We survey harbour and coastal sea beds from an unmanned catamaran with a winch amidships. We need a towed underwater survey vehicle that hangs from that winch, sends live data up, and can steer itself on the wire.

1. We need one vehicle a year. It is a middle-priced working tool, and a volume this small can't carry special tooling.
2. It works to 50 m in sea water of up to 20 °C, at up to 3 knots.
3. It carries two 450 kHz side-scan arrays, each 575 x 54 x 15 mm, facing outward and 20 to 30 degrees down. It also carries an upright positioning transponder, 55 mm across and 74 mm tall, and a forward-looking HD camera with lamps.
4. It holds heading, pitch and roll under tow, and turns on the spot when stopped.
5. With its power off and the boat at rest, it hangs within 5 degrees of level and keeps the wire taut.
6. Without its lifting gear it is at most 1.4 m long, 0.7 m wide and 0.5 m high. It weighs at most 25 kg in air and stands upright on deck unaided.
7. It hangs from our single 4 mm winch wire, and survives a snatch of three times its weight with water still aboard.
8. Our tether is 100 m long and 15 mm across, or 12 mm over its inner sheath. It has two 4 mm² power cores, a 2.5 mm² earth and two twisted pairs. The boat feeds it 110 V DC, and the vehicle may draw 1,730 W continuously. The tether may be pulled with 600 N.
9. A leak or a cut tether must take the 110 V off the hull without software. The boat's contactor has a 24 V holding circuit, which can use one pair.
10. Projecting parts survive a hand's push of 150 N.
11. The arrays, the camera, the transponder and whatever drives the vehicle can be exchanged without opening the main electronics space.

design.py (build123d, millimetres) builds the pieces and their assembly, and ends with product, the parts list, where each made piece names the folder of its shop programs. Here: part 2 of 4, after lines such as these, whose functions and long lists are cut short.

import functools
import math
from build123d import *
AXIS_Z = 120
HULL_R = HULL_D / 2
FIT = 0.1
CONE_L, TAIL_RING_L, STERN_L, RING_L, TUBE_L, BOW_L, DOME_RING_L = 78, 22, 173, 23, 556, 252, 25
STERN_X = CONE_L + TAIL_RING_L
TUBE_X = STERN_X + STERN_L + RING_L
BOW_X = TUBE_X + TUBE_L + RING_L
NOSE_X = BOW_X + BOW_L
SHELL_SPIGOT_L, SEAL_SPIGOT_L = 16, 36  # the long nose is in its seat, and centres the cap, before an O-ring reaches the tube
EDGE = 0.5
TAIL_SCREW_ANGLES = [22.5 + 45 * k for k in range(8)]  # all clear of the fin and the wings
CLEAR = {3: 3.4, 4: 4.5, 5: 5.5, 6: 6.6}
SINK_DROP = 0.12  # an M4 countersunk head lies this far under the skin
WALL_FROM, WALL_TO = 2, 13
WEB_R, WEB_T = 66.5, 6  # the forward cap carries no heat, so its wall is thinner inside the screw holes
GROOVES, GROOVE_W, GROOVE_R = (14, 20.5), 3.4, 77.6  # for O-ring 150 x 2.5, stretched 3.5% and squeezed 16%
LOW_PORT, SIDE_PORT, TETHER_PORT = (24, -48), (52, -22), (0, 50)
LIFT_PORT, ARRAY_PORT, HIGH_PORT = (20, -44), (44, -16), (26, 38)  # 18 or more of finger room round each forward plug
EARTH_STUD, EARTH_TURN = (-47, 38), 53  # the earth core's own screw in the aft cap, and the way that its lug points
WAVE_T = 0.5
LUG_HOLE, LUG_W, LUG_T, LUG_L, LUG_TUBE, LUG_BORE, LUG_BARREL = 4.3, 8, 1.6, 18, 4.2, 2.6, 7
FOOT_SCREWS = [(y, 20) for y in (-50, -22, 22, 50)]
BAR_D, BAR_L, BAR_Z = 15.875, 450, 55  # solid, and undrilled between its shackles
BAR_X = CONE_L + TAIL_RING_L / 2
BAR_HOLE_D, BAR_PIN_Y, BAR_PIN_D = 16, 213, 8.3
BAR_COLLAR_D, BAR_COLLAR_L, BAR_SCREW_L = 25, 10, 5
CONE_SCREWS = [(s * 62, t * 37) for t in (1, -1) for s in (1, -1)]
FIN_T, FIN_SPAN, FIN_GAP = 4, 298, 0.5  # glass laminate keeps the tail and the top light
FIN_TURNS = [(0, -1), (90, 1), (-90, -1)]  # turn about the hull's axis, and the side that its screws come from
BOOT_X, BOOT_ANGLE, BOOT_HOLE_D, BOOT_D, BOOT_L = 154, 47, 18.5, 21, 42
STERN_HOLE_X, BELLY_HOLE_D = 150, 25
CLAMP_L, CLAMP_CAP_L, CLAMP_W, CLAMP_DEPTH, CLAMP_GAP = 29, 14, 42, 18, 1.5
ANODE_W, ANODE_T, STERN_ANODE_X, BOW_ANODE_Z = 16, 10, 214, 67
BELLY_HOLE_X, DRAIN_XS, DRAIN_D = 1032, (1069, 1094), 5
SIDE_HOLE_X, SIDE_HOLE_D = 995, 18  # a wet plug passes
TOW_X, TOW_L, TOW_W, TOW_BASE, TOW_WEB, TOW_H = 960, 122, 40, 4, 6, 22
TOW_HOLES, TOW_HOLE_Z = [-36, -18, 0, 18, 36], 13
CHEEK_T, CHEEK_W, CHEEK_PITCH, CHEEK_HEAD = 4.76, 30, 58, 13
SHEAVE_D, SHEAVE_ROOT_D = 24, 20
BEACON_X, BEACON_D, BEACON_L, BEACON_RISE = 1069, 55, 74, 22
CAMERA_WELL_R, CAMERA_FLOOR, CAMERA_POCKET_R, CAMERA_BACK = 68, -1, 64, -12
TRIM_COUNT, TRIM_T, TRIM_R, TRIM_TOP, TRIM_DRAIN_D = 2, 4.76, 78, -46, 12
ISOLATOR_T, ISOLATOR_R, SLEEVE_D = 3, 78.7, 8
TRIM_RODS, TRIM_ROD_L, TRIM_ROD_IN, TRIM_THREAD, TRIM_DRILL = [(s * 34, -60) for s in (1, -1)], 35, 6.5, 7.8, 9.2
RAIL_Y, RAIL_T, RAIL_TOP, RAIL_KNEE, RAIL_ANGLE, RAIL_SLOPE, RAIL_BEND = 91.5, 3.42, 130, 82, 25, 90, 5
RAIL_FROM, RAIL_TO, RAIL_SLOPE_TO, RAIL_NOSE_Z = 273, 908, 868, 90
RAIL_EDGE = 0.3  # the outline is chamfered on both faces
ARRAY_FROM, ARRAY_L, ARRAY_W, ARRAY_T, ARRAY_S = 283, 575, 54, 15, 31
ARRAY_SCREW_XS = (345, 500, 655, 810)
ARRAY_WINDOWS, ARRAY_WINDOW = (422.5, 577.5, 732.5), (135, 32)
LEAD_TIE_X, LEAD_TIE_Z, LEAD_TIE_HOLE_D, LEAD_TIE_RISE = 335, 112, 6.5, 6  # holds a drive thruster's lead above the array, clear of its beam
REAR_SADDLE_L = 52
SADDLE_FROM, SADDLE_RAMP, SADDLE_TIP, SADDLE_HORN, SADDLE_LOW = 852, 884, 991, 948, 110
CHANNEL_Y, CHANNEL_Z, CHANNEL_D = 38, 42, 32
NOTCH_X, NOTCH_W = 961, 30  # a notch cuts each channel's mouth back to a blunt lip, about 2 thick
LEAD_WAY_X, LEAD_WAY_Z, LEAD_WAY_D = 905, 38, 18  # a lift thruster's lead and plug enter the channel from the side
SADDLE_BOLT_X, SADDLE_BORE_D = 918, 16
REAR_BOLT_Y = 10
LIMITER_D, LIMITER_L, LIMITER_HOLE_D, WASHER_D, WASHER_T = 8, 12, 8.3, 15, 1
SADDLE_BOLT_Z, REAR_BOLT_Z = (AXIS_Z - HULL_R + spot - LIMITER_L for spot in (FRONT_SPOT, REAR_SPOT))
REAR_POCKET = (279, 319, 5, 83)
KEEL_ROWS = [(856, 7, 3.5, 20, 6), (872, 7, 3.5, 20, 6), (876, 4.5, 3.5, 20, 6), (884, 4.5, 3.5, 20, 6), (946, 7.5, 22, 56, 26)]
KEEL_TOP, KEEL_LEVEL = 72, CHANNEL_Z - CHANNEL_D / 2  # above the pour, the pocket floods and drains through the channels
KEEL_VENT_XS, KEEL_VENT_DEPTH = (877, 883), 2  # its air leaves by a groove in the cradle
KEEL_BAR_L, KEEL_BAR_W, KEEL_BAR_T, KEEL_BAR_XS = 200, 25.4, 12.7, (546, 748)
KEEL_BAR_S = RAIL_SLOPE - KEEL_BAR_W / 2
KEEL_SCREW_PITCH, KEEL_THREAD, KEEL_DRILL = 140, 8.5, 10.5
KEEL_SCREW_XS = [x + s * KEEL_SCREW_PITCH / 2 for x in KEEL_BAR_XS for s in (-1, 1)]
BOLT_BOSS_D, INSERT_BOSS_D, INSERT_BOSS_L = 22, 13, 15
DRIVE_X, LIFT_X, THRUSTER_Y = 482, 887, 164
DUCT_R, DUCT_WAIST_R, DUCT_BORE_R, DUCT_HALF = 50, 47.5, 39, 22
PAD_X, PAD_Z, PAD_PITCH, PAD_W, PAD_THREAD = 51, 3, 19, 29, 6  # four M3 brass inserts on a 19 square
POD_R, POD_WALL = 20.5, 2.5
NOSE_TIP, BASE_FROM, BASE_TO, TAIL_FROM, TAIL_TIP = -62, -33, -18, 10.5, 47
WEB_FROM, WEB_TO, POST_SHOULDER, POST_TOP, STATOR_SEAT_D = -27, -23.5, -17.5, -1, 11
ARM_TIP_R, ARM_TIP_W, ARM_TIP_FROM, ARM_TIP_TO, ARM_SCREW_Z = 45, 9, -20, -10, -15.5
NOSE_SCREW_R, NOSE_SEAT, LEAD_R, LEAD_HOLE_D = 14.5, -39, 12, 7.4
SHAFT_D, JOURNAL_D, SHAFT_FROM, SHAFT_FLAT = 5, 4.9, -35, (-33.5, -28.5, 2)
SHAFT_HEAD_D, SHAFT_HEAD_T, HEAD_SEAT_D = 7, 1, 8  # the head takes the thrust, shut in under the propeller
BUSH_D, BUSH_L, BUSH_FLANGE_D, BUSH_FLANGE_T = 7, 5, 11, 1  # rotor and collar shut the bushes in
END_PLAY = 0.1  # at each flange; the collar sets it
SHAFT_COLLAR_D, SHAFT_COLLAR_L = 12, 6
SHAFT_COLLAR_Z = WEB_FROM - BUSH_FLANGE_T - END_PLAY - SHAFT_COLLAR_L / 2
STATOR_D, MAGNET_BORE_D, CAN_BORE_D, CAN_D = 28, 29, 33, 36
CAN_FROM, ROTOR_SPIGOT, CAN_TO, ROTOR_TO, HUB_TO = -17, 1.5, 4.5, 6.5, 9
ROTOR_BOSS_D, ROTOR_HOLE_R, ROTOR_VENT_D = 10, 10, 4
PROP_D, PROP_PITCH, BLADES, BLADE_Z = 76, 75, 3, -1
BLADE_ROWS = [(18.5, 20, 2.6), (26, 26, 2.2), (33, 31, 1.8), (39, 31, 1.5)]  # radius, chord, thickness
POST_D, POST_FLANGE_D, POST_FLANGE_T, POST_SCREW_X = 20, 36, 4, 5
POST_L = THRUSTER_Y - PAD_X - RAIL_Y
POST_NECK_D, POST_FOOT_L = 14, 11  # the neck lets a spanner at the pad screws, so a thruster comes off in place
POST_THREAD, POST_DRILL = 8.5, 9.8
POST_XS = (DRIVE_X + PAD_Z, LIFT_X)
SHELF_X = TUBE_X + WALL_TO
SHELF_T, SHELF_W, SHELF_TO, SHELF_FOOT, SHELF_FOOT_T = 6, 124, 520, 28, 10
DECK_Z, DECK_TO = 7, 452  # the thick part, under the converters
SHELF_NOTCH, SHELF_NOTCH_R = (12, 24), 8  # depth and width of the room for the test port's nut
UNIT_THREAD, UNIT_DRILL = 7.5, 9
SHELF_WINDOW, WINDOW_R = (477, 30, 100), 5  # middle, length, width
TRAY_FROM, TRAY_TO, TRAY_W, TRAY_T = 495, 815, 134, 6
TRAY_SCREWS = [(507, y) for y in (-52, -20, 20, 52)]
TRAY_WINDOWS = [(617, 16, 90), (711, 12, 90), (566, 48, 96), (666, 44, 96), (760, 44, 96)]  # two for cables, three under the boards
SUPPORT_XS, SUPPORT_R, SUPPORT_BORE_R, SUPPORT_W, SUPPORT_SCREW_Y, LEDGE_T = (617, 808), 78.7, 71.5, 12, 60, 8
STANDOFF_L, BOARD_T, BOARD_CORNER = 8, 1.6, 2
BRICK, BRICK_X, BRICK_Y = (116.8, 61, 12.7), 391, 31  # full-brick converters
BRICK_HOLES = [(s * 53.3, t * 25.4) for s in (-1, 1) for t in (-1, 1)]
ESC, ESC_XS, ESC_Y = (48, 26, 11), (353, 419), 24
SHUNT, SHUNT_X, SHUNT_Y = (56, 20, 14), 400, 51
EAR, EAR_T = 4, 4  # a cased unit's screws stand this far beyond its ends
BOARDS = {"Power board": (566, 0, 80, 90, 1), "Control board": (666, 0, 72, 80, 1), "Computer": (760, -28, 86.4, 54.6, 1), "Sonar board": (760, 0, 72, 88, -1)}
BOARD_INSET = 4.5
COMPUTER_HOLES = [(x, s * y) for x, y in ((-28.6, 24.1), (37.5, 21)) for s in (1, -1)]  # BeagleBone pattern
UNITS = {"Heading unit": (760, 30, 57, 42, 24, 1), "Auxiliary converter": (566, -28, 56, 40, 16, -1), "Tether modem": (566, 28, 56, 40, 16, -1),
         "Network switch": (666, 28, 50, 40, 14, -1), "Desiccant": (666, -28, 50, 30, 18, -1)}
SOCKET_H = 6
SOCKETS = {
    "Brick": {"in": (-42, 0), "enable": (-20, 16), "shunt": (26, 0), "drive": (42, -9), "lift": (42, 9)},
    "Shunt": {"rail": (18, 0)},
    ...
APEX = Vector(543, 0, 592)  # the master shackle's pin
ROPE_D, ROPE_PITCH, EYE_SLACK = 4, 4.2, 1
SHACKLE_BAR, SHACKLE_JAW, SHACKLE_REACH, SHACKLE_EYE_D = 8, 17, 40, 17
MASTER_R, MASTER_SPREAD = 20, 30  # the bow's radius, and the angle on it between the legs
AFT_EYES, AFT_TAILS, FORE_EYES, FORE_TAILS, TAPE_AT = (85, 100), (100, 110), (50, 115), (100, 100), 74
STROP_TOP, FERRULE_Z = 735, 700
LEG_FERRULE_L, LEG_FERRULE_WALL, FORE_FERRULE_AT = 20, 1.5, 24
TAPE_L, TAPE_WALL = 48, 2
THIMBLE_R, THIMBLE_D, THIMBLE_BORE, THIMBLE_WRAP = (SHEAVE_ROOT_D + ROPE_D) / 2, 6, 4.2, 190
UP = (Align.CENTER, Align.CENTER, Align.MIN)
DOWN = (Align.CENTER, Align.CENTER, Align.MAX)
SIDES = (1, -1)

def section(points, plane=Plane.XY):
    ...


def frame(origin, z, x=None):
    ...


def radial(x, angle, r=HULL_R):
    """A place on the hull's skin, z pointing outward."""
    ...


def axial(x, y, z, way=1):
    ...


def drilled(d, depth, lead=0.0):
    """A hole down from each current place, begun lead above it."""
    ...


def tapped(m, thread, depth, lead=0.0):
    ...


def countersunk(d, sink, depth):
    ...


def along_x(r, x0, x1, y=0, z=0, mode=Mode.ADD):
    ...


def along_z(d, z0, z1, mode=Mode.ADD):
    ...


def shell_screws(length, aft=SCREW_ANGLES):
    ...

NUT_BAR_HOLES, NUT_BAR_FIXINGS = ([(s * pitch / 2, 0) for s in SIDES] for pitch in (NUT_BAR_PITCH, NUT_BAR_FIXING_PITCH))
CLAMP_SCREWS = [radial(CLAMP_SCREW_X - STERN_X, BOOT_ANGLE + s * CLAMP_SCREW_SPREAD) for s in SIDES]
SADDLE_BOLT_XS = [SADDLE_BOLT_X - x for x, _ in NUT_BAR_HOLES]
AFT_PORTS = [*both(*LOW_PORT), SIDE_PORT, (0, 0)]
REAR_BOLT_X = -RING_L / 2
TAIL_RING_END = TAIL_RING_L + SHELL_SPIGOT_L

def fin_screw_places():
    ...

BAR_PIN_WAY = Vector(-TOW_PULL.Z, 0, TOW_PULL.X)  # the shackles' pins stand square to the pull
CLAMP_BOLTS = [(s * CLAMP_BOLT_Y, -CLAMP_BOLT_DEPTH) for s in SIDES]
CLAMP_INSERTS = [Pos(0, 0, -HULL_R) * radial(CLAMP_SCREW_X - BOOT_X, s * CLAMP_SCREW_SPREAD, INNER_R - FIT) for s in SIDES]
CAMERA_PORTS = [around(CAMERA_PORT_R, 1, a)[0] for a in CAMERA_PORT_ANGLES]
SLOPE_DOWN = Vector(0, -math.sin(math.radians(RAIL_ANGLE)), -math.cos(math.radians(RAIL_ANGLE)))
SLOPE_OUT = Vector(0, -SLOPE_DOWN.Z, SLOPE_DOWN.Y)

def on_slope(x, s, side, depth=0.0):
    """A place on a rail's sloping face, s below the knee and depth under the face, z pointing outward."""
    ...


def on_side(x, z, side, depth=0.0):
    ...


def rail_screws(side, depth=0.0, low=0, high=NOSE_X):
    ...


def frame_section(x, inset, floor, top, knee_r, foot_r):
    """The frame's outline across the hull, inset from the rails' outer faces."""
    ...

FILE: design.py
def make_port_rail():
    knee = Vector(0, RAIL_Y, RAIL_KNEE)
    end = knee + SLOPE_DOWN * RAIL_SLOPE
    inner_end, inner_knee = end - SLOPE_OUT * RAIL_T, (RAIL_Y - RAIL_T, RAIL_KNEE + RAIL_T * math.tan(math.radians(RAIL_ANGLE / 2)))
    with BuildPart() as rail:
        with BuildSketch(Plane.YZ.offset(RAIL_FROM)) as across:
            Polygon((RAIL_Y, RAIL_TOP), (RAIL_Y - RAIL_T, RAIL_TOP), inner_knee, (inner_end.Y, inner_end.Z), (end.Y, end.Z), (knee.Y, knee.Z), align=None)
            fillet(across.vertices().sort_by_distance((*inner_knee, 0))[0], RAIL_BEND)
            fillet(across.vertices().sort_by_distance((knee.Y, knee.Z, 0))[0], RAIL_BEND + RAIL_T)
        extrude(amount=RAIL_SLOPE_TO - RAIL_FROM)
        with Locations((RAIL_SLOPE_TO, RAIL_Y, RAIL_NOSE_Z)):
            Box(RAIL_TO - RAIL_SLOPE_TO, RAIL_T, RAIL_TOP - RAIL_NOSE_Z, align=(Align.MIN, Align.MAX, Align.MIN))
        bend_lines = rail.edges().filter_by(Axis.X).filter_by_position(Axis.Z, RAIL_KNEE - RAIL_BEND, RAIL_KNEE + RAIL_BEND)
        corners = rail.edges().filter_by(lambda edge: math.isclose(edge.length, RAIL_T, abs_tol=0.01))
        chamfer(rail.edges() - bend_lines - corners, RAIL_EDGE)
        with Locations(*rail_screws(1), *[on_slope(x, ARRAY_S, 1) for x in ARRAY_SCREW_XS], *[on_slope(x, KEEL_BAR_S, 1) for x in KEEL_SCREW_XS],
                       *[on_side(x + s * POST_SCREW_X, AXIS_Z, 1) for x in POST_XS for s in SIDES]):
            drilled(CLEAR[4], RAIL_T + 1, 1)
        with Locations(on_side(LEAD_TIE_X, LEAD_TIE_Z, 1)):
            drilled(LEAD_TIE_HOLE_D, RAIL_T + 1, 1)
        with BuildSketch(*[Plane(on_slope(x, ARRAY_S, 1)) for x in ARRAY_WINDOWS]):
            SlotOverall(*ARRAY_WINDOW)
        extrude(amount=RAIL_T + 1, both=True, mode=Mode.SUBTRACT)
    return rail.part


def make_starboard_rail():
    with BuildPart() as rail:
        add(mirror(make_port_rail(), Plane.XZ, mode=Mode.PRIVATE))
    return rail.part


def make_lead_tie():
    """z = 0 on the rail's outer face. The foot snaps into the rail, and the lead runs along x."""
    neck, lip = LEAD_TIE_HOLE_D / 2, -RAIL_T
    with BuildPart() as tie:
        revolve(section([(0, lip - 1.8), (neck - 0.4, lip - 1.8), (neck + 0.6, lip), (neck, lip), (neck, 0), (5.5, 0), (5.5, 1.5), (0, 1.5)], Plane.XZ), Axis.Z)
        along_x(5.5, -2.5, 2.5, z=LEAD_TIE_RISE)
        along_x(3.5, -2.5, 2.5, z=LEAD_TIE_RISE, mode=Mode.SUBTRACT)
    return tie.part


FRONT_BOLTS = [(x, 0, 0) for x in SADDLE_BOLT_XS]
REAR_BOLTS = [(TUBE_X + REAR_BOLT_X, s * REAR_BOLT_Y, 0) for s in SIDES]
LEAD_WAYS = [frame((LEAD_WAY_X, s * RAIL_Y, LEAD_WAY_Z), (0, s, 0)) for s in SIDES]


def saddle_pocket(x0, x1, sections, top, bolts):
    """The hollow under the hull, less the bosses of bolts and inserts."""
    with BuildPart(mode=Mode.PRIVATE) as room:
        loft(sections, ruled=True)
        split(bisect_by=Plane.XY.offset(top), keep=Keep.BOTTOM)
        with Locations(*bolts):
            along_z(BOLT_BOSS_D, 0, AXIS_Z, Mode.SUBTRACT)
        with Locations(*[p for side in SIDES for p in rail_screws(side, RAIL_T, x0, x1)]):
            drilled(INSERT_BOSS_D, INSERT_BOSS_L)
    return room.part


def keel_pocket():
    return saddle_pocket(SADDLE_FROM, SADDLE_TIP, [frame_section(x, inset, floor, AXIS_Z, knee, foot) for x, inset, floor, knee, foot in KEEL_ROWS], KEEL_TOP, FRONT_BOLTS)


def channels(x0, x1):
    for side in SIDES:
        along_x(CHANNEL_D / 2, x0, x1, side * CHANNEL_Y, CHANNEL_Z, Mode.SUBTRACT)


def lead_ways():
    with Locations(*LEAD_WAYS):
        drilled(LEAD_WAY_D, RAIL_Y - CHANNEL_Y)


def cradle_cuts(x0, x1, pocket, bolts, seat):
    add(pocket, mode=Mode.SUBTRACT)
    with Locations(*bolts):
        along_z(SADDLE_BORE_D, 0, seat, Mode.SUBTRACT)
        along_z(LIMITER_HOLE_D, 0, AXIS_Z, Mode.SUBTRACT)
    along_x(HULL_R, x0, x1, z=AXIS_Z, mode=Mode.SUBTRACT)
    channels(x0, x1)
    with Locations(*[p for side in SIDES for p in rail_screws(side, RAIL_T, x0, x1)]):
        drilled(5, 12)


def make_rear_saddle():
    (*ends, floor, half), front = REAR_POCKET, RAIL_FROM + REAR_SADDLE_L
    pocket = saddle_pocket(RAIL_FROM, front, [frame_section(x, RAIL_Y - half, floor, AXIS_Z, 20, 20) for x in ends], SADDLE_LOW + 1, REAR_BOLTS)
    with BuildPart() as saddle:
        extrude(frame_section(RAIL_FROM, RAIL_T, 0, SADDLE_LOW, RAIL_BEND + 1, 2), REAR_SADDLE_L, dir=(1, 0, 0))
        cradle_cuts(RAIL_FROM, front, pocket, REAR_BOLTS, REAR_BOLT_Z)
    return saddle.part


def make_front_saddle():
    hull_bottom, rebate = AXIS_Z - HULL_R, RAIL_TO + 0.5
    with BuildPart() as saddle:
        extrude(frame_section(RAIL_SLOPE_TO + 0.5, 0, 0, AXIS_Z, 20, 6), SADDLE_RAMP - RAIL_SLOPE_TO - 0.5, dir=(1, 0, 0))
        loft([frame_section(SADDLE_RAMP, 0, 0, AXIS_Z, 20, 6), frame_section(SADDLE_HORN, 3, 19, AXIS_Z, 60, 30), frame_section(SADDLE_TIP, 8, hull_bottom - 2, AXIS_Z, 70, 56)], ruled=True)
        extrude(frame_section(SADDLE_FROM, RAIL_T, 0, AXIS_Z, RAIL_BEND + 1, 2), RAIL_SLOPE_TO + 0.5 - SADDLE_FROM, dir=(1, 0, 0))
        # the horns sweep back from the tongue
        extrude(section([(SADDLE_TIP, hull_bottom + 4), (SADDLE_TIP + 1, hull_bottom + 4), (SADDLE_TIP + 1, AXIS_Z + 1), (SADDLE_HORN, AXIS_Z + 1), (SADDLE_HORN + 20, AXIS_Z - 55)], Plane.XZ), RAIL_Y + 1, both=True, mode=Mode.SUBTRACT)
        # room for the rails' noses and the heads of the post screws
        with Locations(*[(SADDLE_FROM, s * RAIL_Y, RAIL_NOSE_Z - 0.5) for s in SIDES]):
            Box(rebate - SADDLE_FROM, 2 * RAIL_T, AXIS_Z, align=(Align.MIN, Align.CENTER, Align.MIN), mode=Mode.SUBTRACT)
        with Locations((SADDLE_FROM, 0, SADDLE_LOW)):
            Box(rebate - SADDLE_FROM, 2 * RAIL_Y, AXIS_Z, align=(Align.MIN, Align.CENTER, Align.MIN), mode=Mode.SUBTRACT)
        cradle_cuts(SADDLE_FROM, SADDLE_TIP, keel_pocket(), FRONT_BOLTS, SADDLE_BOLT_Z)
        along_x(HULL_R + KEEL_VENT_DEPTH, *KEEL_VENT_XS, z=AXIS_Z, mode=Mode.SUBTRACT)
        lead_ways()
        with BuildSketch():
            with Locations(*[(SADDLE_TIP, s * CHANNEL_Y) for s in SIDES]):
                SlotOverall(2 * (SADDLE_TIP - NOTCH_X), NOTCH_W)
        extrude(amount=CHANNEL_Z, mode=Mode.SUBTRACT)
    return saddle.part


def make_keel_weight():
    """Poured with the saddle standing level, up to the floor of its channels."""
    with BuildPart() as weight:
        add(keel_pocket())
        split(bisect_by=Plane.XY.offset(KEEL_LEVEL), keep=Keep.BOTTOM)
    return weight.part


KEEL_BAR_HOLES = [Pos(s * KEEL_SCREW_PITCH / 2, 0, 0) for s in SIDES]


def make_keel_bar():
    """z = 0 on the rail's inner face."""
    with BuildPart() as bar:
        Box(KEEL_BAR_L, KEEL_BAR_W, KEEL_BAR_T, align=DOWN)
        with Locations(*KEEL_BAR_HOLES):
            tapped(4, KEEL_THREAD, KEEL_DRILL)
    return bar.part


ARRAY_MIDDLE = ARRAY_FROM + ARRAY_L / 2


def make_sonar_array():
    with BuildPart() as array:
        with BuildSketch():
            RectangleRounded(ARRAY_L, ARRAY_W, 8)
        extrude(amount=ARRAY_T)
        chamfer(array.faces().sort_by(Axis.Z)[-1].edges(), 2)
        with Locations(*[frame((x - ARRAY_MIDDLE, 0, 0), (0, 0, -1)) for x in ARRAY_SCREW_XS]):
            drilled(4, 9)
    return array.part


PAD_HOLES = [(s * PAD_PITCH / 2, t * PAD_PITCH / 2) for s in SIDES for t in SIDES]
PAD = frame((PAD_X, 0, PAD_Z), (1, 0, 0), (0, 1, 0))
ARM_SCREWS = [Rot(0, 0, a) * frame((DUCT_R - 0.2, 0, ARM_SCREW_Z), (1, 0, 0)) for a in (0, 90, 180, 270)]


def foil(r, z, chord, thickness, lean=90):
    """A streamlined section across the radius at r, with blunt edges, its chord leaning from the plane of rotation."""
    c, edge = chord / 2, 0.45
    with BuildSketch() as sketch:
        with BuildLine():
            for s in SIDES:
                ThreePointArc((-s * c, s * edge), (0, s * thickness / 2), (s * c, s * edge))
                Line((s * c, s * edge), (s * c, -s * edge))
        make_face()
    return Plane.YZ.offset(r) * Pos(0, z) * Rot(0, 0, lean) * sketch.sketch


def ogive(r, z0, tip, bulge):
    """Half the section of a cone that leaves radius r along the axis and closes at tip."""
    with BuildSketch(Plane.XZ) as sketch:
        with BuildLine():
            Polyline((0, tip), (0, z0), (r, z0))
            Bezier((r, z0), (r, z0 + 0.5 * (tip - z0)), (bulge * r, tip - (0.12 if bulge < 0.4 else 0.02) * (tip - z0)), (0, tip))
        make_face()
    return sketch.sketch


def make_duct():
    with BuildPart() as duct:
        with BuildSketch(Plane.XZ):
            with BuildLine():
                Polyline((DUCT_R, 2 - DUCT_HALF), (DUCT_R, -9), (DUCT_WAIST_R + 1, -4), (DUCT_WAIST_R, DUCT_HALF - 1), (DUCT_WAIST_R - 1, DUCT_HALF), (DUCT_WAIST_R - 2.5, DUCT_HALF))
                TangentArc((DUCT_BORE_R, 10), (DUCT_WAIST_R - 2.5, DUCT_HALF), tangent=(0, 1))
                Line((DUCT_BORE_R, 10), (DUCT_BORE_R, -10))
                TangentArc((DUCT_BORE_R, -10), (DUCT_R - 4, -DUCT_HALF), tangent=(0, -1))
                Line((DUCT_R - 4, -DUCT_HALF), (DUCT_R - 2, -DUCT_HALF))
                TangentArc((DUCT_R - 2, -DUCT_HALF), (DUCT_R, 2 - DUCT_HALF), tangent=(1, 0))
            make_face()
        revolve(axis=Axis.Z)
        with BuildSketch(Plane(PAD)):
            RectangleRounded(PAD_W, PAD_W, 5)
        extrude(amount=-8)
        revolve(ogive(POD_R, TAIL_FROM, TAIL_TIP, 0.35), Axis.Z)
        for a in (45, 135, 225, 315):
            loft([Rot(0, 0, a) * foil(POD_R - 4, 16.5, 11, 3), Rot(0, 0, a) * foil(DUCT_WAIST_R - 2, 16, 8, 2.6)])
        revolve(ogive(POD_R - POD_WALL, TAIL_FROM, TAIL_TIP - 5, 0.35), Axis.Z, mode=Mode.SUBTRACT)
        with PolarLocations(0, 4):
            with Locations((DUCT_BORE_R - 5, 0, ARM_TIP_TO)):
                Box(ARM_TIP_R + 0.1 - DUCT_BORE_R + 5, ARM_TIP_W + 0.6, DUCT_HALF, align=(Align.MIN, Align.CENTER, Align.MAX), mode=Mode.SUBTRACT)
        with Locations(*ARM_SCREWS):
            countersunk(3.2, 5.5, 6)
        with Locations(*[PAD * Pos(x, y) for x, y in PAD_HOLES]):
            drilled(4, PAD_THREAD + 1)
    return duct.part

def make_thruster_base():
    with BuildPart() as base:
        along_z(2 * POD_R, BASE_FROM, BASE_TO)
        for a in (0, 90, 180, 270):
            loft([Rot(0, 0, a) * foil(POD_R - 2, -25.8, 14, 5), Rot(0, 0, a) * foil(DUCT_BORE_R + 1, -15, 9, 6.4)])
        with PolarLocations(0, 4):
            with Locations((DUCT_BORE_R + 0.2, 0, ARM_TIP_FROM)):
                Box(ARM_TIP_R - DUCT_BORE_R - 0.2, ARM_TIP_W, ARM_TIP_TO - ARM_TIP_FROM, align=(Align.MIN, Align.CENTER, Align.MIN))
        along_z(2 * (POD_R - POD_WALL), BASE_FROM, WEB_FROM, Mode.SUBTRACT)
        along_z(2 * (POD_R - POD_WALL), WEB_TO, BASE_TO, Mode.SUBTRACT)
        along_z(STATOR_SEAT_D + 3, WEB_TO, POST_SHOULDER)
        along_z(STATOR_SEAT_D - FIT, WEB_TO, POST_TOP)
        along_z(BUSH_D, BASE_FROM, POST_TOP, Mode.SUBTRACT)
        with Locations(*[(0, s * NOSE_SCREW_R, 0) for s in SIDES]):
            along_z(7.6, BASE_FROM, WEB_FROM)
            along_z(2.9, BASE_FROM, WEB_TO, Mode.SUBTRACT)
        with Locations((LEAD_R, 0, 0), (-LEAD_R, 0, 0)):
            along_z(LEAD_HOLE_D, WEB_FROM, WEB_TO, Mode.SUBTRACT)
        with Locations(*ARM_SCREWS):
            drilled(2.9, 14)
        # the key for the collar's set screw goes in here
        with Locations(Rot(0, 0, 135) * frame((POD_R, 0, SHAFT_COLLAR_Z), (1, 0, 0), (0, 1, 0))):
            Box(4, 6, 8, mode=Mode.SUBTRACT)
    return base.part


def make_nose_cone():
    with BuildPart() as nose:
        revolve(ogive(POD_R, BASE_FROM, NOSE_TIP, 0.55), Axis.Z)
        revolve(ogive(POD_R - POD_WALL, BASE_FROM, NOSE_TIP + POD_WALL, 0.55), Axis.Z, mode=Mode.SUBTRACT)
        with Locations(*[(0, s * NOSE_SCREW_R, 0) for s in SIDES]):
            along_z(9, NOSE_SEAT, BASE_FROM)
            along_z(3.2, NOSE_SEAT, BASE_FROM, Mode.SUBTRACT)
            along_z(6.2, NOSE_TIP, NOSE_SEAT, Mode.SUBTRACT)
        with BuildSketch(Plane.YZ.offset(LEAD_R - 2)):
            with Locations((0, BASE_FROM)):
                SlotOverall(34, LEAD_HOLE_D, rotation=90)
        extrude(amount=POD_R, mode=Mode.SUBTRACT)
    return nose.part


def propeller(hand):
    with BuildPart() as prop:
        along_z(2 * POD_R, CAN_FROM, HUB_TO)
        for k in range(BLADES):
            loft([Rot(0, 0, 360 * k / BLADES) * foil(r, BLADE_Z, chord, t, hand * math.degrees(math.atan(PROP_PITCH / (2 * math.pi * r)))) for r, chord, t in BLADE_ROWS])
        along_z(PROP_D, CAN_FROM, HUB_TO, Mode.INTERSECT)
        along_z(CAN_D + 0.6, CAN_FROM, ROTOR_TO, Mode.SUBTRACT)
        with Locations(*[(s * ROTOR_HOLE_R, 0, HUB_TO) for s in SIDES]):
            drilled(CLEAR[3], HUB_TO)
        with Locations(*[(0, s * ROTOR_HOLE_R, HUB_TO) for s in SIDES]):
            drilled(ROTOR_VENT_D, HUB_TO)
    return prop.part


def make_right_propeller():
    return propeller(1)


def make_left_propeller():
    return propeller(-1)


ROTOR_FROM = POST_TOP + BUSH_FLANGE_T + END_PLAY
SHAFT_NECK = ROTOR_TO - SHAFT_HEAD_T - FIT


def make_rotor_base():
    bore, spigot = SHAFT_D / 2, CAN_BORE_D / 2 - 0.03
    with BuildPart() as base:
        revolve(section([(bore, ROTOR_FROM), (ROTOR_BOSS_D / 2, ROTOR_FROM), (ROTOR_BOSS_D / 2, ROTOR_SPIGOT), (spigot - 0.3, ROTOR_SPIGOT), (spigot, ROTOR_SPIGOT + 0.3),
                         (spigot, CAN_TO), (CAN_D / 2, CAN_TO), (CAN_D / 2, ROTOR_TO), (bore, ROTOR_TO)], Plane.XZ), Axis.Z)
        with Locations(*[(s * ROTOR_HOLE_R, 0, ROTOR_TO) for s in SIDES]):
            drilled(3, ROTOR_TO)
        with Locations(*[(0, s * ROTOR_HOLE_R, ROTOR_TO) for s in SIDES]):
            drilled(ROTOR_VENT_D, ROTOR_TO)
        along_z(HEAD_SEAT_D, SHAFT_NECK, ROTOR_TO, Mode.SUBTRACT)
    return base.part


def make_shaft():
    r, j, (flat_from, flat_to, flat) = SHAFT_D / 2, JOURNAL_D / 2, SHAFT_FLAT
    with BuildPart() as shaft:
        revolve(section([(0, SHAFT_FROM), (j - 0.3, SHAFT_FROM), (j, SHAFT_FROM + 0.3), (j, ROTOR_FROM), (r, ROTOR_FROM), (r, SHAFT_NECK),
                         (SHAFT_HEAD_D / 2, SHAFT_NECK), (SHAFT_HEAD_D / 2, SHAFT_NECK + SHAFT_HEAD_T), (0, SHAFT_NECK + SHAFT_HEAD_T)], Plane.XZ), Axis.Z)
        with Locations((flat, 0, flat_from)):
            Box(r, SHAFT_D, flat_to - flat_from, align=(Align.MIN, Align.CENTER, Align.MIN), mode=Mode.SUBTRACT)
    return shaft.part


def make_shaft_collar():
    with BuildPart() as collar:
        Cylinder(SHAFT_COLLAR_D / 2, SHAFT_COLLAR_L)
        chamfer(collar.edges().filter_by(GeomType.CIRCLE), 0.3)
        Hole(SHAFT_D / 2)
        with Locations(axial(SHAFT_COLLAR_D / 2, 0, 0)):
            drilled(3, SHAFT_COLLAR_D / 2, 1)
    return collar.part


def make_thruster_post():
    """z = 0 on the duct's pad, the rail toward +z."""
    with BuildPart() as post:
        revolve(section([(0, 0), (POST_FLANGE_D / 2, 0), (POST_FLANGE_D / 2, POST_FLANGE_T), (POST_NECK_D / 2, POST_FLANGE_T), (POST_NECK_D / 2, POST_L - POST_FOOT_L),
                         (POST_D / 2, POST_L - POST_FOOT_L), (POST_D / 2, POST_L - EDGE), (POST_D / 2 - EDGE, POST_L), (0, POST_L)], Plane.XZ), Axis.Z)
        with Locations(*[(x, y, POST_FLANGE_T) for x, y in PAD_HOLES]):
            drilled(CLEAR[3], POST_FLANGE_T)
        with Locations(*[(s * POST_SCREW_X, 0, POST_L) for s in SIDES]):
            tapped(4, POST_THREAD, POST_DRILL)
    return post.part


def make_stator():
    with BuildPart() as stator:
        along_z(STATOR_SEAT_D + 4, POST_SHOULDER, POST_TOP - 0.5)
        with PolarLocations(0, 9):
            with Locations((STATOR_SEAT_D / 2, 0, POST_SHOULDER)):
                Box(7, 5, POST_TOP - 0.5 - POST_SHOULDER, align=(Align.MIN, Align.CENTER, Align.MIN))
            with Locations((STATOR_D / 2 - 2, 0, POST_SHOULDER + 1.5)):
                Box(3, 7, 13, align=(Align.MIN, Align.CENTER, Align.MIN))
        along_z(STATOR_D, POST_SHOULDER, POST_TOP, Mode.INTERSECT)
        along_z(STATOR_SEAT_D, POST_SHOULDER, POST_TOP, Mode.SUBTRACT)
    return stator.part


def make_magnet_ring():
    with BuildPart() as ring:
        along_z(CAN_D, CAN_FROM, CAN_TO)
        along_z(CAN_BORE_D, POST_TOP - 1, CAN_TO, Mode.SUBTRACT)
        along_z(MAGNET_BORE_D, CAN_FROM, CAN_TO, Mode.SUBTRACT)
        with PolarLocations(MAGNET_BORE_D / 2, 12):
            Box(3.6, 1.5, 2 * -CAN_FROM, mode=Mode.SUBTRACT)
    return ring.part


def make_bush():
    with BuildPart() as bush:
        revolve(section([(SHAFT_D / 2, BUSH_FLANGE_T - BUSH_L), (BUSH_D / 2 - 0.3, BUSH_FLANGE_T - BUSH_L), (BUSH_D / 2, BUSH_FLANGE_T - BUSH_L + 0.5), (BUSH_D / 2, 0), (BUSH_FLANGE_D / 2, 0),
                         (BUSH_FLANGE_D / 2, BUSH_FLANGE_T), (SHAFT_D / 2 + 0.3, BUSH_FLANGE_T), (SHAFT_D / 2, BUSH_FLANGE_T - 0.3)], Plane.XZ), Axis.Z)
    return bush.part


# ---------------------------------------------------------------- electronics, drawn in place along the hull's axis
def board_holes(name):
    _, _, length, width, _ = BOARDS[name]
    return COMPUTER_HOLES if name == "Computer" else [(s * (length / 2 - BOARD_INSET), t * (width / 2 - BOARD_INSET)) for s in SIDES for t in SIDES]


def ears(length):
    return [(s * (length / 2 + EAR), 0) for s in SIDES]


def on_tray(x, y, side):
    return frame((x, y, TRAY_T if side > 0 else 0), (0, 0, side), (1, 0, 0))


BRICKS = [Pos(BRICK_X, s * BRICK_Y, DECK_Z) for s in SIDES]
ESCS = [frame((x, s * ESC_Y, -SHELF_T), (0, 0, -1), (1, 0, 0)) for x, order in zip(ESC_XS, (SIDES, SIDES[::-1])) for s in order]
SHUNTS = [frame((SHUNT_X, s * SHUNT_Y, -SHELF_T), (0, 0, -1), (1, 0, 0)) for s in SIDES]
BOARD_FEET = {name: [on_tray(x, y, side) * Pos(u, v) for u, v in board_holes(name)] for name, (x, y, _, _, side) in BOARDS.items()}
UNIT_FEET = {name: [on_tray(x, y, side) * Pos(u, v) for u, v in ears(length)] for name, (x, y, length, _, _, side) in UNITS.items()}
BRICK_FEET = [brick * Pos(u, v) for brick in BRICKS for u, v in BRICK_HOLES]
UNDER_FEET = [unit * Pos(u, v) for units, size in ((ESCS, ESC), (SHUNTS, SHUNT)) for unit in units for u, v in ears(size[0])]
TRAY_M3 = [(p.position.X, p.position.Y) for feet in (*BOARD_FEET.values(), *UNIT_FEET.values()) for p in feet]
SUPPORT_SCREWS = [(x, s * SUPPORT_SCREW_Y) for x in SUPPORT_XS for s in SIDES]


def make_heat_shelf():
    """Leads the heat of the converters and speed controllers through its milled end and paste into the aft cap, and carries the tray."""
    (x, length, width), foot = SHELF_WINDOW, SHELF_X + SHELF_FOOT_T
    side = [(SHELF_X, -SHELF_T), (SHELF_TO, -SHELF_T), (SHELF_TO, 0), (DECK_TO, 0), (DECK_TO, DECK_Z), (foot, DECK_Z), (foot, SHELF_FOOT), (SHELF_X, SHELF_FOOT)]
    with BuildPart() as shelf:
        extrude(section(side, Plane.XZ), SHELF_W / 2, both=True)
        with BuildSketch(Plane.XY.offset(-SHELF_T)):
            with Locations((x, 0)):
                RectangleRounded(length, width, WINDOW_R)
            with Locations((SHELF_X, 0)):
                RectangleRounded(2 * SHELF_NOTCH[0], SHELF_NOTCH[1], SHELF_NOTCH_R)
        extrude(amount=SHELF_T + SHELF_FOOT, mode=Mode.SUBTRACT)
        with Locations(*[axial(foot, y, z) for y, z in FOOT_SCREWS]):
            drilled(CLEAR[4], SHELF_FOOT_T)
        with Locations(*BRICK_FEET, *UNDER_FEET):
            tapped(3, UNIT_THREAD, UNIT_DRILL)
        with Locations(*TRAY_SCREWS):
            drilled(4, SHELF_T)
    return shelf.part


def make_tray():
    with BuildPart() as tray:
        with BuildSketch():
            with Locations(((TRAY_FROM + TRAY_TO) / 2, 0)):
                RectangleRounded(TRAY_TO - TRAY_FROM, TRAY_W, 3)
            for x, length, width in TRAY_WINDOWS:
                with Locations((x, 0)):
                    RectangleRounded(length, width, 4, mode=Mode.SUBTRACT)
            with Locations(*TRAY_SCREWS, *SUPPORT_SCREWS):
                Circle(CLEAR[4] / 2, mode=Mode.SUBTRACT)
            with Locations(*TRAY_M3):
                Circle(1.5, mode=Mode.SUBTRACT)
        extrude(amount=TRAY_T)
    return tray.part


def make_tray_ring():
    with BuildPart() as ring:
        along_x(SUPPORT_R, -SUPPORT_W / 2, SUPPORT_W / 2)
        chamfer(ring.edges().filter_by(GeomType.CIRCLE), 1)
        along_x(SUPPORT_BORE_R, -SUPPORT_W, SUPPORT_W, mode=Mode.SUBTRACT)
        with Locations(*[(0, s * (SUPPORT_SCREW_Y + 3), 0) for s in SIDES]):
            Box(SUPPORT_W, 18, LEDGE_T, align=DOWN)
        # seats for the inserts, and the driver's way to their screws
        with Locations(*[(0, s * SUPPORT_SCREW_Y, 0) for s in SIDES]):
            drilled(5, LEDGE_T, SUPPORT_R)
    return ring.part


def bare_board(name):
    _, _, length, width, _ = BOARDS[name]
    with BuildPart() as board:
        with BuildSketch():
            RectangleRounded(length, width, BOARD_CORNER)
            with Locations(*board_holes(name)):
                Circle(1.6, mode=Mode.SUBTRACT)
        extrude(amount=BOARD_T)
    return board.part


def make_power_board():
    return bare_board("Power board")


def make_control_board():
    return bare_board("Control board")


def sockets(name, z):
    for at in SOCKETS[name].values():
        with Locations((*at, z)):
            Box(9, 9, SOCKET_H, align=UP)


def make_bought_board(name, chips):
    with BuildPart() as board:
        add(bare_board(name))
        sockets(name, BOARD_T)
        for x, y, length, width, height in chips:
            with Locations((x, y, BOARD_T)):
                Box(length, width, height, align=UP)
    return board.part


def make_cased_unit(name, length, width, height):
    with BuildPart() as unit:
        with BuildSketch():
            RectangleRounded(length, width, 3)
        extrude(amount=height)
        with BuildSketch():
            SlotOverall(length + 4 * EAR, 2 * EAR)
            with Locations(*ears(length)):
                Circle(CLEAR[3] / 2, mode=Mode.SUBTRACT)
        extrude(amount=EAR_T)
        sockets(name, height)
    return unit.part


def make_brick():
    with BuildPart() as brick:
        with BuildSketch():
            RectangleRounded(*BRICK[:2], 2)
            with Locations(*BRICK_HOLES):
                Circle(CLEAR[3] / 2, mode=Mode.SUBTRACT)
        extrude(amount=BRICK[2])
        sockets("Brick", BRICK[2])
    return brick.part


def make_leak_probe():
    with BuildPart() as probe:
        Box(3, 14, 7, align=(Align.MIN, Align.CENTER, Align.MIN))
    return probe.part


# ---------------------------------------------------------------- seals, ports and fasteners
PENETRATOR_HEAD, PENETRATOR_THREAD, TETHER_THREAD = 16, 19, 24
PLUG_D, PLUG_THREAD_D, PLUG_SLEEVE, PLUG_END = 16, 12, 24, 46  # from the cap's wet face


def make_penetrator(m, flats, bore, ring, neck=None, length=PENETRATOR_THREAD):
    """Its head bears on z = 0, with an O-ring of that bore in a groove; the thread points to -z."""
    with BuildPart() as port:
        with BuildSketch():
            RegularPolygon(flats / 2, 6, major_radius=False)
        extrude(amount=PENETRATOR_HEAD / 2)
        along_z(neck or m + 3, 0, PENETRATOR_HEAD)
        along_z(m, -length, 0)
        revolve(section([(ring / 2 - 0.25, 0), (ring / 2 + 1.75, 0), (ring / 2 + 1.75, 1.15), (ring / 2 - 0.25, 1.15)], Plane.XZ), Axis.Z, mode=Mode.SUBTRACT)
        if bore:
            along_z(bore, -length, PENETRATOR_HEAD, Mode.SUBTRACT)
    return port.part


def make_wet_socket():
    return make_penetrator(10, 16, 0, 11, PLUG_THREAD_D)


def make_wet_plug():
    """Keyed, and drawn home by its threaded sleeve. z = 0 on the cap's wet face."""
    r, thread, start = PLUG_D / 2, PLUG_THREAD_D / 2, PENETRATOR_HEAD / 2 + 1
    with BuildPart() as plug:
        revolve(section([(0, PENETRATOR_HEAD), (thread, PENETRATOR_HEAD), (thread, start), (r, start), (r, PLUG_SLEEVE), (thread, PLUG_SLEEVE), (4, PLUG_END), (0, PLUG_END)], Plane.XZ), Axis.Z)
    return plug.part


def make_earth_lug():
    """z = 0 under its palm; the tube points to +x."""
    end = LUG_L - LUG_W / 2
    with BuildPart() as lug:
        with BuildSketch():
            Circle(LUG_W / 2)
            Rectangle(end - LUG_BARREL + 1, LUG_TUBE, align=(Align.MIN, Align.CENTER))
            Circle(LUG_HOLE / 2, mode=Mode.SUBTRACT)
        extrude(amount=LUG_T)
        along_x(LUG_TUBE / 2, end - LUG_BARREL, end, z=LUG_TUBE / 2 + FIT)
        along_x(LUG_BORE / 2, end - LUG_BARREL + 1, end, z=LUG_TUBE / 2 + FIT, mode=Mode.SUBTRACT)
    return lug.part


def make_o_ring(bore, cord):
    with BuildPart() as ring:
        Torus((bore + cord) / 2, cord / 2)
    return ring.part


KEY = {3: 2, 4: 2.5, 5: 3, 6: 4}


def hex_socket(flats, top, depth):
    with BuildSketch(Plane.XY.offset(top - depth)) as sketch:
        RegularPolygon(flats / 2, 6, major_radius=False)
    extrude(sketch.sketch, depth + 1, mode=Mode.SUBTRACT)


def shank(m, length):
    return [(0, -length), (0.39 * m, -length), (m / 2, 0.12 * m - length)]


def make_cap_screw(m, length):
    r = {3: 2.75, 4: 3.5, 5: 4.25, 6: 5}[m]
    with BuildPart() as screw:
        revolve(section([*shank(m, length), (m / 2, 0), (r, 0), (r, 0.9 * m), (0.9 * r, m), (0, m)], Plane.XZ), Axis.Z)
        hex_socket(m - 1 if m > 3 else 2.5, m, 0.55 * m)
    return screw.part


def make_button_screw(m, length):
    r, h = {3: 2.85, 4: 3.8, 5: 4.75, 6: 5.25}[m], 0.55 * m
    with BuildPart() as screw:
        revolve(section([*shank(m, length), (m / 2, 0), (r, 0), (r, 0.15 * h), (0.9 * r, 0.4 * h), (0.68 * r, 0.75 * h), (0.44 * r, h), (0, h)], Plane.XZ), Axis.Z)
        hex_socket(KEY[m], h, 0.6 * h)
    return screw.part


def make_hex_screw(m, length, flats, head):
    with BuildPart() as screw:
        revolve(section([*shank(m, length), (m / 2, 0), (0, 0)], Plane.XZ), Axis.Z)
        with BuildSketch():
            RegularPolygon(flats / 2, 6, major_radius=False)
        extrude(amount=head)
    return screw.part


def make_rod(m, length):
    with BuildPart() as rod:
        along_z(m, -length, 0)
        chamfer(rod.edges().filter_by(GeomType.CIRCLE), EDGE)
    return rod.part


def make_countersunk_screw(m, length):
    with BuildPart() as screw:
        revolve(section([*shank(m, length), (m / 2, -0.62 * m), (1.12 * m, 0), (0, 0)], Plane.XZ), Axis.Z)
        hex_socket(KEY[m], 0, 0.45 * m)
    return screw.part


def make_tapping_screw(d, length, sunk=False):
    r = 0.95 * d
    head = [(d / 2, d / 2 - r), (r, 0), (0, 0)] if sunk else [(d / 2, 0), (r, 0), (r, 0.48 * d), (0.62 * d, 0.83 * d), (0, 0.83 * d)]
    with BuildPart() as screw:
        revolve(section([(0, -length), (0.1 * d, -length), (d / 2, 0.8 * d - length), *head], Plane.XZ), Axis.Z)
        with Locations((0, 0, head[-1][1])):
            Box(d, 0.22 * d, 0.7 * d, mode=Mode.SUBTRACT)
            Box(0.22 * d, d, 0.7 * d, mode=Mode.SUBTRACT)
    return screw.part


def make_set_screw(m, length):
    with BuildPart() as screw:
        revolve(section([*shank(m, length), (m / 2, 0), (0, 0)], Plane.XZ), Axis.Z)
        hex_socket(m / 2, 0, 0.4 * m)
    return screw.part


def make_nut(m, flats, height, collar=0.0):
    with BuildPart() as nut:
        with BuildSketch():
            RegularPolygon(flats / 2, 6, major_radius=False)
        extrude(amount=height)
        if collar:
            along_z(0.92 * flats, 0, height + collar)
        along_z(m, 0, height + collar, Mode.SUBTRACT)
    return nut.part


def make_insert(m, length):
    with BuildPart() as insert:
        along_z(m + 1, -length, 0)
        along_z(m, -length, 0, Mode.SUBTRACT)
    return insert.part


def make_standoff():
    with BuildPart() as standoff:
        with BuildSketch():
            RegularPolygon(2.75, 6, major_radius=False)
        extrude(amount=STANDOFF_L)
        along_z(3, -6, 0)
        along_z(3, STANDOFF_L - 6, STANDOFF_L, Mode.SUBTRACT)
    return standoff.part


# ---------------------------------------------------------------- bridle
SHACKLE_LEG, SHACKLE_HALF = (SHACKLE_JAW + SHACKLE_BAR) / 2, SHACKLE_JAW / 2 + SHACKLE_BAR
MASTER_MIDDLE = 3 + math.sqrt(MASTER_R ** 2 - SHACKLE_LEG ** 2)


def make_shackle(bow=False):
    """A D shackle, or a bow shackle. The pin lies on z; the bow points to +x."""
    with BuildPart() as shackle:
        with BuildLine(Plane.XZ) as bar:
            if bow:
                ThreePointArc((3, SHACKLE_LEG), (MASTER_MIDDLE + MASTER_R, 0), (3, -SHACKLE_LEG))
            else:
                FilletPolyline((0, SHACKLE_LEG), (SHACKLE_REACH, SHACKLE_LEG), (SHACKLE_REACH, -SHACKLE_LEG), (0, -SHACKLE_LEG), radius=SHACKLE_LEG - 0.1)
        with BuildSketch(Plane(bar.wire() @ 0, z_dir=bar.wire() % 0)):
            Circle(SHACKLE_BAR / 2 - 0.1)
        sweep(path=bar.wire())
        with Locations(*[(0, 0, s * SHACKLE_LEG) for s in SIDES]):
            Cylinder(SHACKLE_EYE_D / 2, SHACKLE_BAR)
        along_z(SHACKLE_BAR, -2 * SHACKLE_JAW, 0, Mode.SUBTRACT)
        along_z(SHACKLE_BAR + 0.4, 0, 2 * SHACKLE_JAW, Mode.SUBTRACT)
        along_z(SHACKLE_EYE_D - 3, SHACKLE_HALF, 2 * SHACKLE_JAW, Mode.SUBTRACT)
    return shackle.part


def make_shackle_pin():
    with BuildPart() as pin:
        along_z(SHACKLE_BAR, -SHACKLE_HALF, SHACKLE_HALF)
        along_z(12, SHACKLE_HALF, SHACKLE_HALF + 2)
        with BuildSketch(Plane.XZ):
            with Locations((0, SHACKLE_HALF + 6)):
                Circle(6)
                Circle(1.75, mode=Mode.SUBTRACT)
        extrude(amount=2, both=True)
    return pin.part


CLIP_LEG, CLIP_SEAT, CLIP_SADDLE, CLIP_END = 4.5, (ROPE_PITCH + ROPE_D) / 2, 7, 18


def make_clip_bolt():
    """Two parts of rope run along x, one above the other, between the U-bolt and the saddle."""
    bottom = -CLIP_SEAT - 2
    with BuildPart() as bolt:
        with BuildLine(Plane.YZ) as bar:
            Line((CLIP_LEG, CLIP_END), (CLIP_LEG, bottom + CLIP_LEG))
            CenterArc((0, bottom + CLIP_LEG), CLIP_LEG, 0, -180)
            Line((-CLIP_LEG, bottom + CLIP_LEG), (-CLIP_LEG, CLIP_END))
        with BuildSketch(Plane.XY.offset(CLIP_END)):
            with Locations((0, CLIP_LEG)):
                Circle(2)
        sweep(path=bar.wire())
    return bolt.part


def make_clip_saddle():
    with BuildPart() as saddle:
        with BuildSketch(Plane.XY.offset(CLIP_SEAT)):
            SlotOverall(21, 12, rotation=90)
            with Locations((0, CLIP_LEG), (0, -CLIP_LEG)):
                Circle(2.2, mode=Mode.SUBTRACT)
        extrude(amount=CLIP_SADDLE)
    return saddle.part


def make_rope(way):
    """A rope along straights, eased at its clips, and between them the arcs of its eyes."""
    with BuildPart() as rope:
        with BuildLine() as path:
            for straights in way[::2]:
                FilletPolyline(*straights, radius=3 * ROPE_D)
            for arc in way[1::2]:
                ThreePointArc(*arc)
        with BuildSketch(Plane(path.wire() @ 0, z_dir=path.wire() % 0)):
            Circle(ROPE_D / 2)
        sweep(path=path.wire())
    return rope.part


def make_rope_sleeve(length, wall):
    with BuildPart() as sleeve:
        with BuildSketch(Plane.YZ):
            SlotOverall(ROPE_PITCH + ROPE_D + 2 * wall, ROPE_D + 2 * wall, rotation=90)
            SlotOverall(ROPE_PITCH + ROPE_D, ROPE_D, rotation=90, mode=Mode.SUBTRACT)
        extrude(amount=length / 2, both=True)
    return sleeve.part


def make_leg_ferrule():
    return make_rope_sleeve(LEG_FERRULE_L, LEG_FERRULE_WALL)


def make_rope_tape():
    with BuildPart() as tape:
        add(make_rope_sleeve(TAPE_L, TAPE_WALL))
        add(make_leg_ferrule(), mode=Mode.SUBTRACT)
    return tape.part


def make_thimble():
    """Bent about z, its crown toward +x."""
    with BuildPart() as thimble:
        with BuildSketch(Plane.XZ.rotated((0, 0, -THIMBLE_WRAP / 2))):
            with Locations((THIMBLE_R, 0)):
                Circle(THIMBLE_D / 2)
                Circle(THIMBLE_BORE / 2, mode=Mode.SUBTRACT)
        revolve(axis=Axis.Z, revolution_arc=THIMBLE_WRAP)
    return thimble.part


# ---------------------------------------------------------------- where everything goes
HULL = Pos(0, 0, AXIS_Z)
AFT_CAP = HULL * Pos(TUBE_X, 0, 0)
FORWARD_CAP = HULL * Pos(TUBE_X + TUBE_L, 0, 0) * Rot(0, 0, 180)
NOSE = HULL * Pos(NOSE_X, 0, 0)
CAMERA = NOSE * axial(CAMERA_FLOOR, 0, 0)
TOW = HULL * Pos(TOW_X, 0, HULL_R)
BEACON = HULL * Pos(BEACON_X, 0, 0)
BOOT = HULL * radial(BOOT_X, BOOT_ANGLE)
TOW_PIVOT = (TOW * Pos(TOW_HOLES[0], 0, TOW_HOLE_Z)).position
TOW_EYE = TOW_PIVOT + Vector(0, 0, CHEEK_PITCH)
AXES = ["port drive", "starboard drive", "starboard lift", "port lift"]
THRUSTER_SIDES = [1, -1, -1, 1]
THRUSTERS = [*[frame((DRIVE_X, s * THRUSTER_Y, AXIS_Z), (1, 0, 0), (0, -s, 0)) for s in THRUSTER_SIDES[:2]],
             *[frame((LIFT_X, s * THRUSTER_Y, AXIS_Z - PAD_Z), (0, 0, 1), (0, -s, 0)) for s in THRUSTER_SIDES[2:]]]
POSTS = [frame((thruster * PAD).position, (0, -s, 0), (1, 0, 0)) for thruster, s in zip(THRUSTERS, THRUSTER_SIDES)]
ROTOR_TURN = Rot(0, 0, 135)  # the set screw faces its notch
# Ports, z pointing into the water: sockets for four thrusters, two arrays, camera and transponder
PORTS = [*[AFT_CAP * axial(WALL_FROM, s * LOW_PORT[0], LOW_PORT[1], -1) for s in THRUSTER_SIDES[:2]],
         *[FORWARD_CAP * axial(WALL_FROM, -s * LIFT_PORT[0], LIFT_PORT[1], -1) for s in THRUSTER_SIDES[2:]],
         *[FORWARD_CAP * axial(WALL_FROM, -s * y, z, -1) for y, z in (ARRAY_PORT, HIGH_PORT) for s in SIDES]]
DEPTH_PORT, VACUUM_PORT = (AFT_CAP * axial(WALL_FROM, y, z, -1) for y, z in AFT_PORTS[2:])
CAMERA_ENTRY, DOME_VACUUM_PORT = (NOSE * axial(CAMERA_BACK, y, z, -1) for y, z in CAMERA_PORTS)
TETHER_ENTRY = AFT_CAP * axial(WALL_FROM, *TETHER_PORT, -1)
SMALL_PORTS = [*PORTS, CAMERA_ENTRY, DEPTH_PORT, VACUUM_PORT, DOME_VACUUM_PORT]
EARTH_LUG = AFT_CAP * axial(WALL_TO, *EARTH_STUD) * Rot(0, 0, EARTH_TURN)
SADDLE_SEATS = [frame((x, y, z), (0, 0, -1)) for bolts, z in ((FRONT_BOLTS, SADDLE_BOLT_Z), (REAR_BOLTS, REAR_BOLT_Z)) for x, y, _ in bolts]
BAR_COLLAR_Y = math.sqrt(HULL_R ** 2 - (BAR_Z - BAR_COLLAR_D / 2) ** 2)
BAR_COLLARS = [frame((BAR_X, s * BAR_COLLAR_Y, AXIS_Z + BAR_Z), (0, s, 0), BAR_PIN_WAY) for s in SIDES]
ANODES = [HULL * radial(STERN_ANODE_X, 180), NOSE * axial(-SHELL_SPIGOT_L, 0, BOW_ANODE_Z, -1)]


def each(*places):
    return [thruster * place for thruster in THRUSTERS for place in places]


def under(place, depth):
    """The place on the far side of a wall, looking the other way."""
    return place * Pos(0, 0, -depth) * Rot(180, 0, 0)


def way(place, local=(0, 0, 1)):
    return (place * Pos(*local)).position - place.position


MASTER = frame(APEX, (0, -1, 0), (0, 0, -1))


def on_master(angle):
    """A point in the master shackle's bow, and the way that its bar runs there."""
    a = math.radians(angle)
    return APEX + Vector(0, MASTER_R * math.sin(a), -MASTER_MIDDLE - MASTER_R * math.cos(a)), Vector(0, math.cos(a), math.sin(a))


def shackle_at(side):
    pin = Vector(BAR_X, side * BAR_PIN_Y, AXIS_Z + BAR_Z)
    pull = on_master(side * MASTER_SPREAD)[0] - pin
    return frame(pin, BAR_PIN_WAY, (pull - BAR_PIN_WAY * pull.dot(BAR_PIN_WAY)).normalized())


SHACKLES = [shackle_at(s) for s in SIDES]

def eye(end, bend, u, v, reach, tail):
    """A rope's eye round a bar. The standing part heads along u for end, and the tail comes back on the side v. bend is its radius, and how far its middle lies short of the bar's.
    Gives the place of the clip, and the rope's way: into the eye, round it, and out along the tail."""
    half, neck, (r, slack) = v * ROPE_PITCH / 2, end - u * (reach - 12), bend
    middle, lean = end + half - u * (slack - 0.05), 0
    for _ in range(5):
        lean = math.asin((r - ROPE_PITCH / 2 * math.cos(lean)) / (middle - neck - half).length)
    enter, leave = (middle + (v * s * math.cos(lean) - u * math.sin(lean)) * r for s in (-1, 1))
    back = neck + 2 * half
    return frame(end + half - u * reach, -v, u), [neck, enter], [enter, middle + u * r, leave], [leave, back, back - u * (tail + 12)]


def leg(top, foot, reaches, tails):
    """A bridle leg between two bars, each given as (middle, way, bend): its two clips, and the rope's way from tail to tail."""
    u = (foot[0] - top[0]).normalized()
    for _ in range(3):
        sides = [bar[1].cross(u).normalized() for bar in (top, foot)]
        sides = [v if v.Z > 0 else -v for v in sides]
        ends = [bar[0] - v * ROPE_PITCH / 2 for bar, v in zip((top, foot), sides)]
        u = (ends[1] - ends[0]).normalized()
    a, b = (eye(end, bar[2], u * s, (v - u * v.dot(u)).normalized(), reach, tail) for end, bar, s, v, reach, tail in zip(ends, (top, foot), (-1, 1), sides, reaches, tails))
    return [a[0], b[0]], [a[3][::-1], a[2][::-1], a[1][::-1] + b[1], b[2], b[3]]


def thimble_on(arc):
    enter, crown, leave = arc
    u = (crown - (enter + leave) / 2).normalized()
    return frame(crown - u * THIMBLE_R, u.cross(leave - enter), u)


IN_THIMBLE = THIMBLE_R, THIMBLE_R - (THIMBLE_D + SHACKLE_BAR) / 2
ON_SHEAVE = (SHEAVE_ROOT_D + ROPE_D) / 2 + EYE_SLACK, EYE_SLACK
LEGS = [*[leg((*on_master(s * MASTER_SPREAD), IN_THIMBLE), ((shackle * Pos(SHACKLE_REACH, 0, 0)).position, BAR_PIN_WAY, IN_THIMBLE), AFT_EYES, AFT_TAILS) for s, shackle in zip(SIDES, SHACKLES)],
        leg((*on_master(0), IN_THIMBLE), (TOW_EYE, Vector(0, 1, 0), ON_SHEAVE), FORE_EYES, FORE_TAILS)]
LEG_NAMES = ["Port leg", "Starboard leg", "Bow leg"]
CLIPS = [clip for clips, _ in LEGS for clip in clips]
FERRULE, *STROP_EYE = eye(APEX - Vector(ROPE_PITCH / 2, 0, 0), IN_THIMBLE, Vector(0, 0, -1), Vector(1, 0, 0), FERRULE_Z - APEX.Z, 14)
STROP = [[Vector(STROP_EYE[0][0].X, 0, STROP_TOP), *STROP_EYE[0]], *STROP_EYE[1:]]
# Each thimble's rope and place: the legs' upper eyes, the aft legs' lower eyes, and the winch wire's
THIMBLES = [*[(f"{name}-1", thimble_on(rope[1])) for name, (_, rope) in zip(LEG_NAMES, LEGS)],
            *[(f"{name}-1", thimble_on(rope[3])) for name, (_, rope) in zip(LEG_NAMES[:2], LEGS)], ("Winch wire-1", thimble_on(STROP[1]))]


def sunk(x, places):
    """Countersunk screws in the tube that begins at x."""
    return [HULL * Pos(x, 0, 0) * p * Pos(0, 0, -SINK_DROP) for p in places]


SKIN_SCREWS = [*sunk(STERN_X, shell_screws(STERN_L, TAIL_SCREW_ANGLES)), *sunk(TUBE_X, shell_screws(TUBE_L)), *sunk(BOW_X, shell_screws(BOW_L))]
TRIM_FRONT = -SHELL_SPIGOT_L - ISOLATOR_T
TRIM_BACK = TRIM_FRONT - TRIM_COUNT * TRIM_T - ISOLATOR_T

PLACES = {
    "Pressure tube": [AFT_CAP], "Aft cap": [AFT_CAP], "Forward cap": [FORWARD_CAP],
    "Stern shell": [HULL * Pos(STERN_X, 0, 0)], "Bow shell": [HULL * Pos(BOW_X, 0, 0)],
    "Cap seal": [cap * axial(x + GROOVE_W / 2, 0, 0) for cap in (AFT_CAP, FORWARD_CAP) for x in GROOVES],
    "Tail screw": SKIN_SCREWS[:len(TAIL_SCREW_ANGLES)], "Hull screw": SKIN_SCREWS[len(TAIL_SCREW_ANGLES):],
    "Motor socket": PORTS[:4], "Motor plug": PORTS[:4], "Signal socket": PORTS[4:], "Signal plug": PORTS[4:],
    "Penetrator": [CAMERA_ENTRY], "Depth sensor": [DEPTH_PORT], "Vacuum plug": [VACUUM_PORT, DOME_VACUUM_PORT], "Tether penetrator": [TETHER_ENTRY],
    "Port seal": [p * Pos(0, 0, 0.575) for p in SMALL_PORTS], "Tether seal": [TETHER_ENTRY * Pos(0, 0, 0.575)],
    "Port nut": [under(p, CAMERA_FLOOR - CAMERA_BACK if p.position.X > BOW_X else WEB_T if p.position.X > SHELF_TO else WALL_TO - WALL_FROM) for p in SMALL_PORTS], "Tether nut": [under(TETHER_ENTRY, WALL_TO - WALL_FROM)],
    "Earth lug": [EARTH_LUG], "Earth washer": [EARTH_LUG * Pos(0, 0, LUG_T)], "Earth screw": [EARTH_LUG * Pos(0, 0, LUG_T + WAVE_T)],
    "Tail ring": [HULL * Pos(CONE_L, 0, 0)], "Tail cone": [HULL], "Crossbar": [HULL * Pos(BAR_X, 0, BAR_Z)], "Tether grip": [BOOT], "Grip potting": [BOOT], "Tether boot": [BOOT],
    "Grommet": [HULL * radial(SIDE_HOLE_X, a) for a in (90, 270)], "Belly grommet": [HULL * radial(x, 180) for x in (STERN_HOLE_X, BELLY_HOLE_X)],
    "Bar collar": BAR_COLLARS, "Bar screw": [collar * axial(BAR_D / 2 + BAR_SCREW_L, 0, BAR_COLLAR_L / 2) for collar in BAR_COLLARS],
    "Tether clamp": [BOOT], "Clamp cap": [BOOT], "Clamp screw": sunk(STERN_X, CLAMP_SCREWS), "Clamp bolt": [BOOT * axial(-CLAMP_L, y, z, -1) for y, z in CLAMP_BOLTS],
    "Clamp insert": [*[BOOT * p for p in CLAMP_INSERTS], *[BOOT * axial(CLAMP_CAP_L, y, z) for y, z in CLAMP_BOLTS]],
    "Anode": ANODES, **{name: [anode * Pos(x, y, ANODE_T) for x, y in NUT_BAR_HOLES] for name, anode in zip(("Anode bolt", "Anode screw"), ANODES)},
    "Trim plate": [NOSE * axial(TRIM_FRONT - (k + 1) * TRIM_T, 0, 0) for k in range(TRIM_COUNT)], "Trim isolator": [NOSE * axial(x, 0, 0) for x in (TRIM_FRONT, TRIM_BACK)],
    "Trim sleeve": [NOSE * axial(TRIM_FRONT, y, z, -1) for y, z in TRIM_RODS],
    "Trim rod": [NOSE * axial(TRIM_ROD_IN - SHELL_SPIGOT_L - TRIM_ROD_L, y, z, -1) for y, z in TRIM_RODS], "Trim nut": [NOSE * axial(TRIM_BACK, y, z, -1) for y, z in TRIM_RODS],
    "Fin": [HULL * Rot(turn + 90, 0, 0) * Pos(0, 0, -FIN_T / 2) for turn, _ in FIN_TURNS], "Fin screw": [HULL * p for p in fin_screw_places()],
    "Cone insert": [HULL * axial(CONE_L, y, z) for y, z in CONE_SCREWS], "Cone screw": [HULL * axial(CONE_L + TAIL_RING_END, y, z) for y, z in CONE_SCREWS],
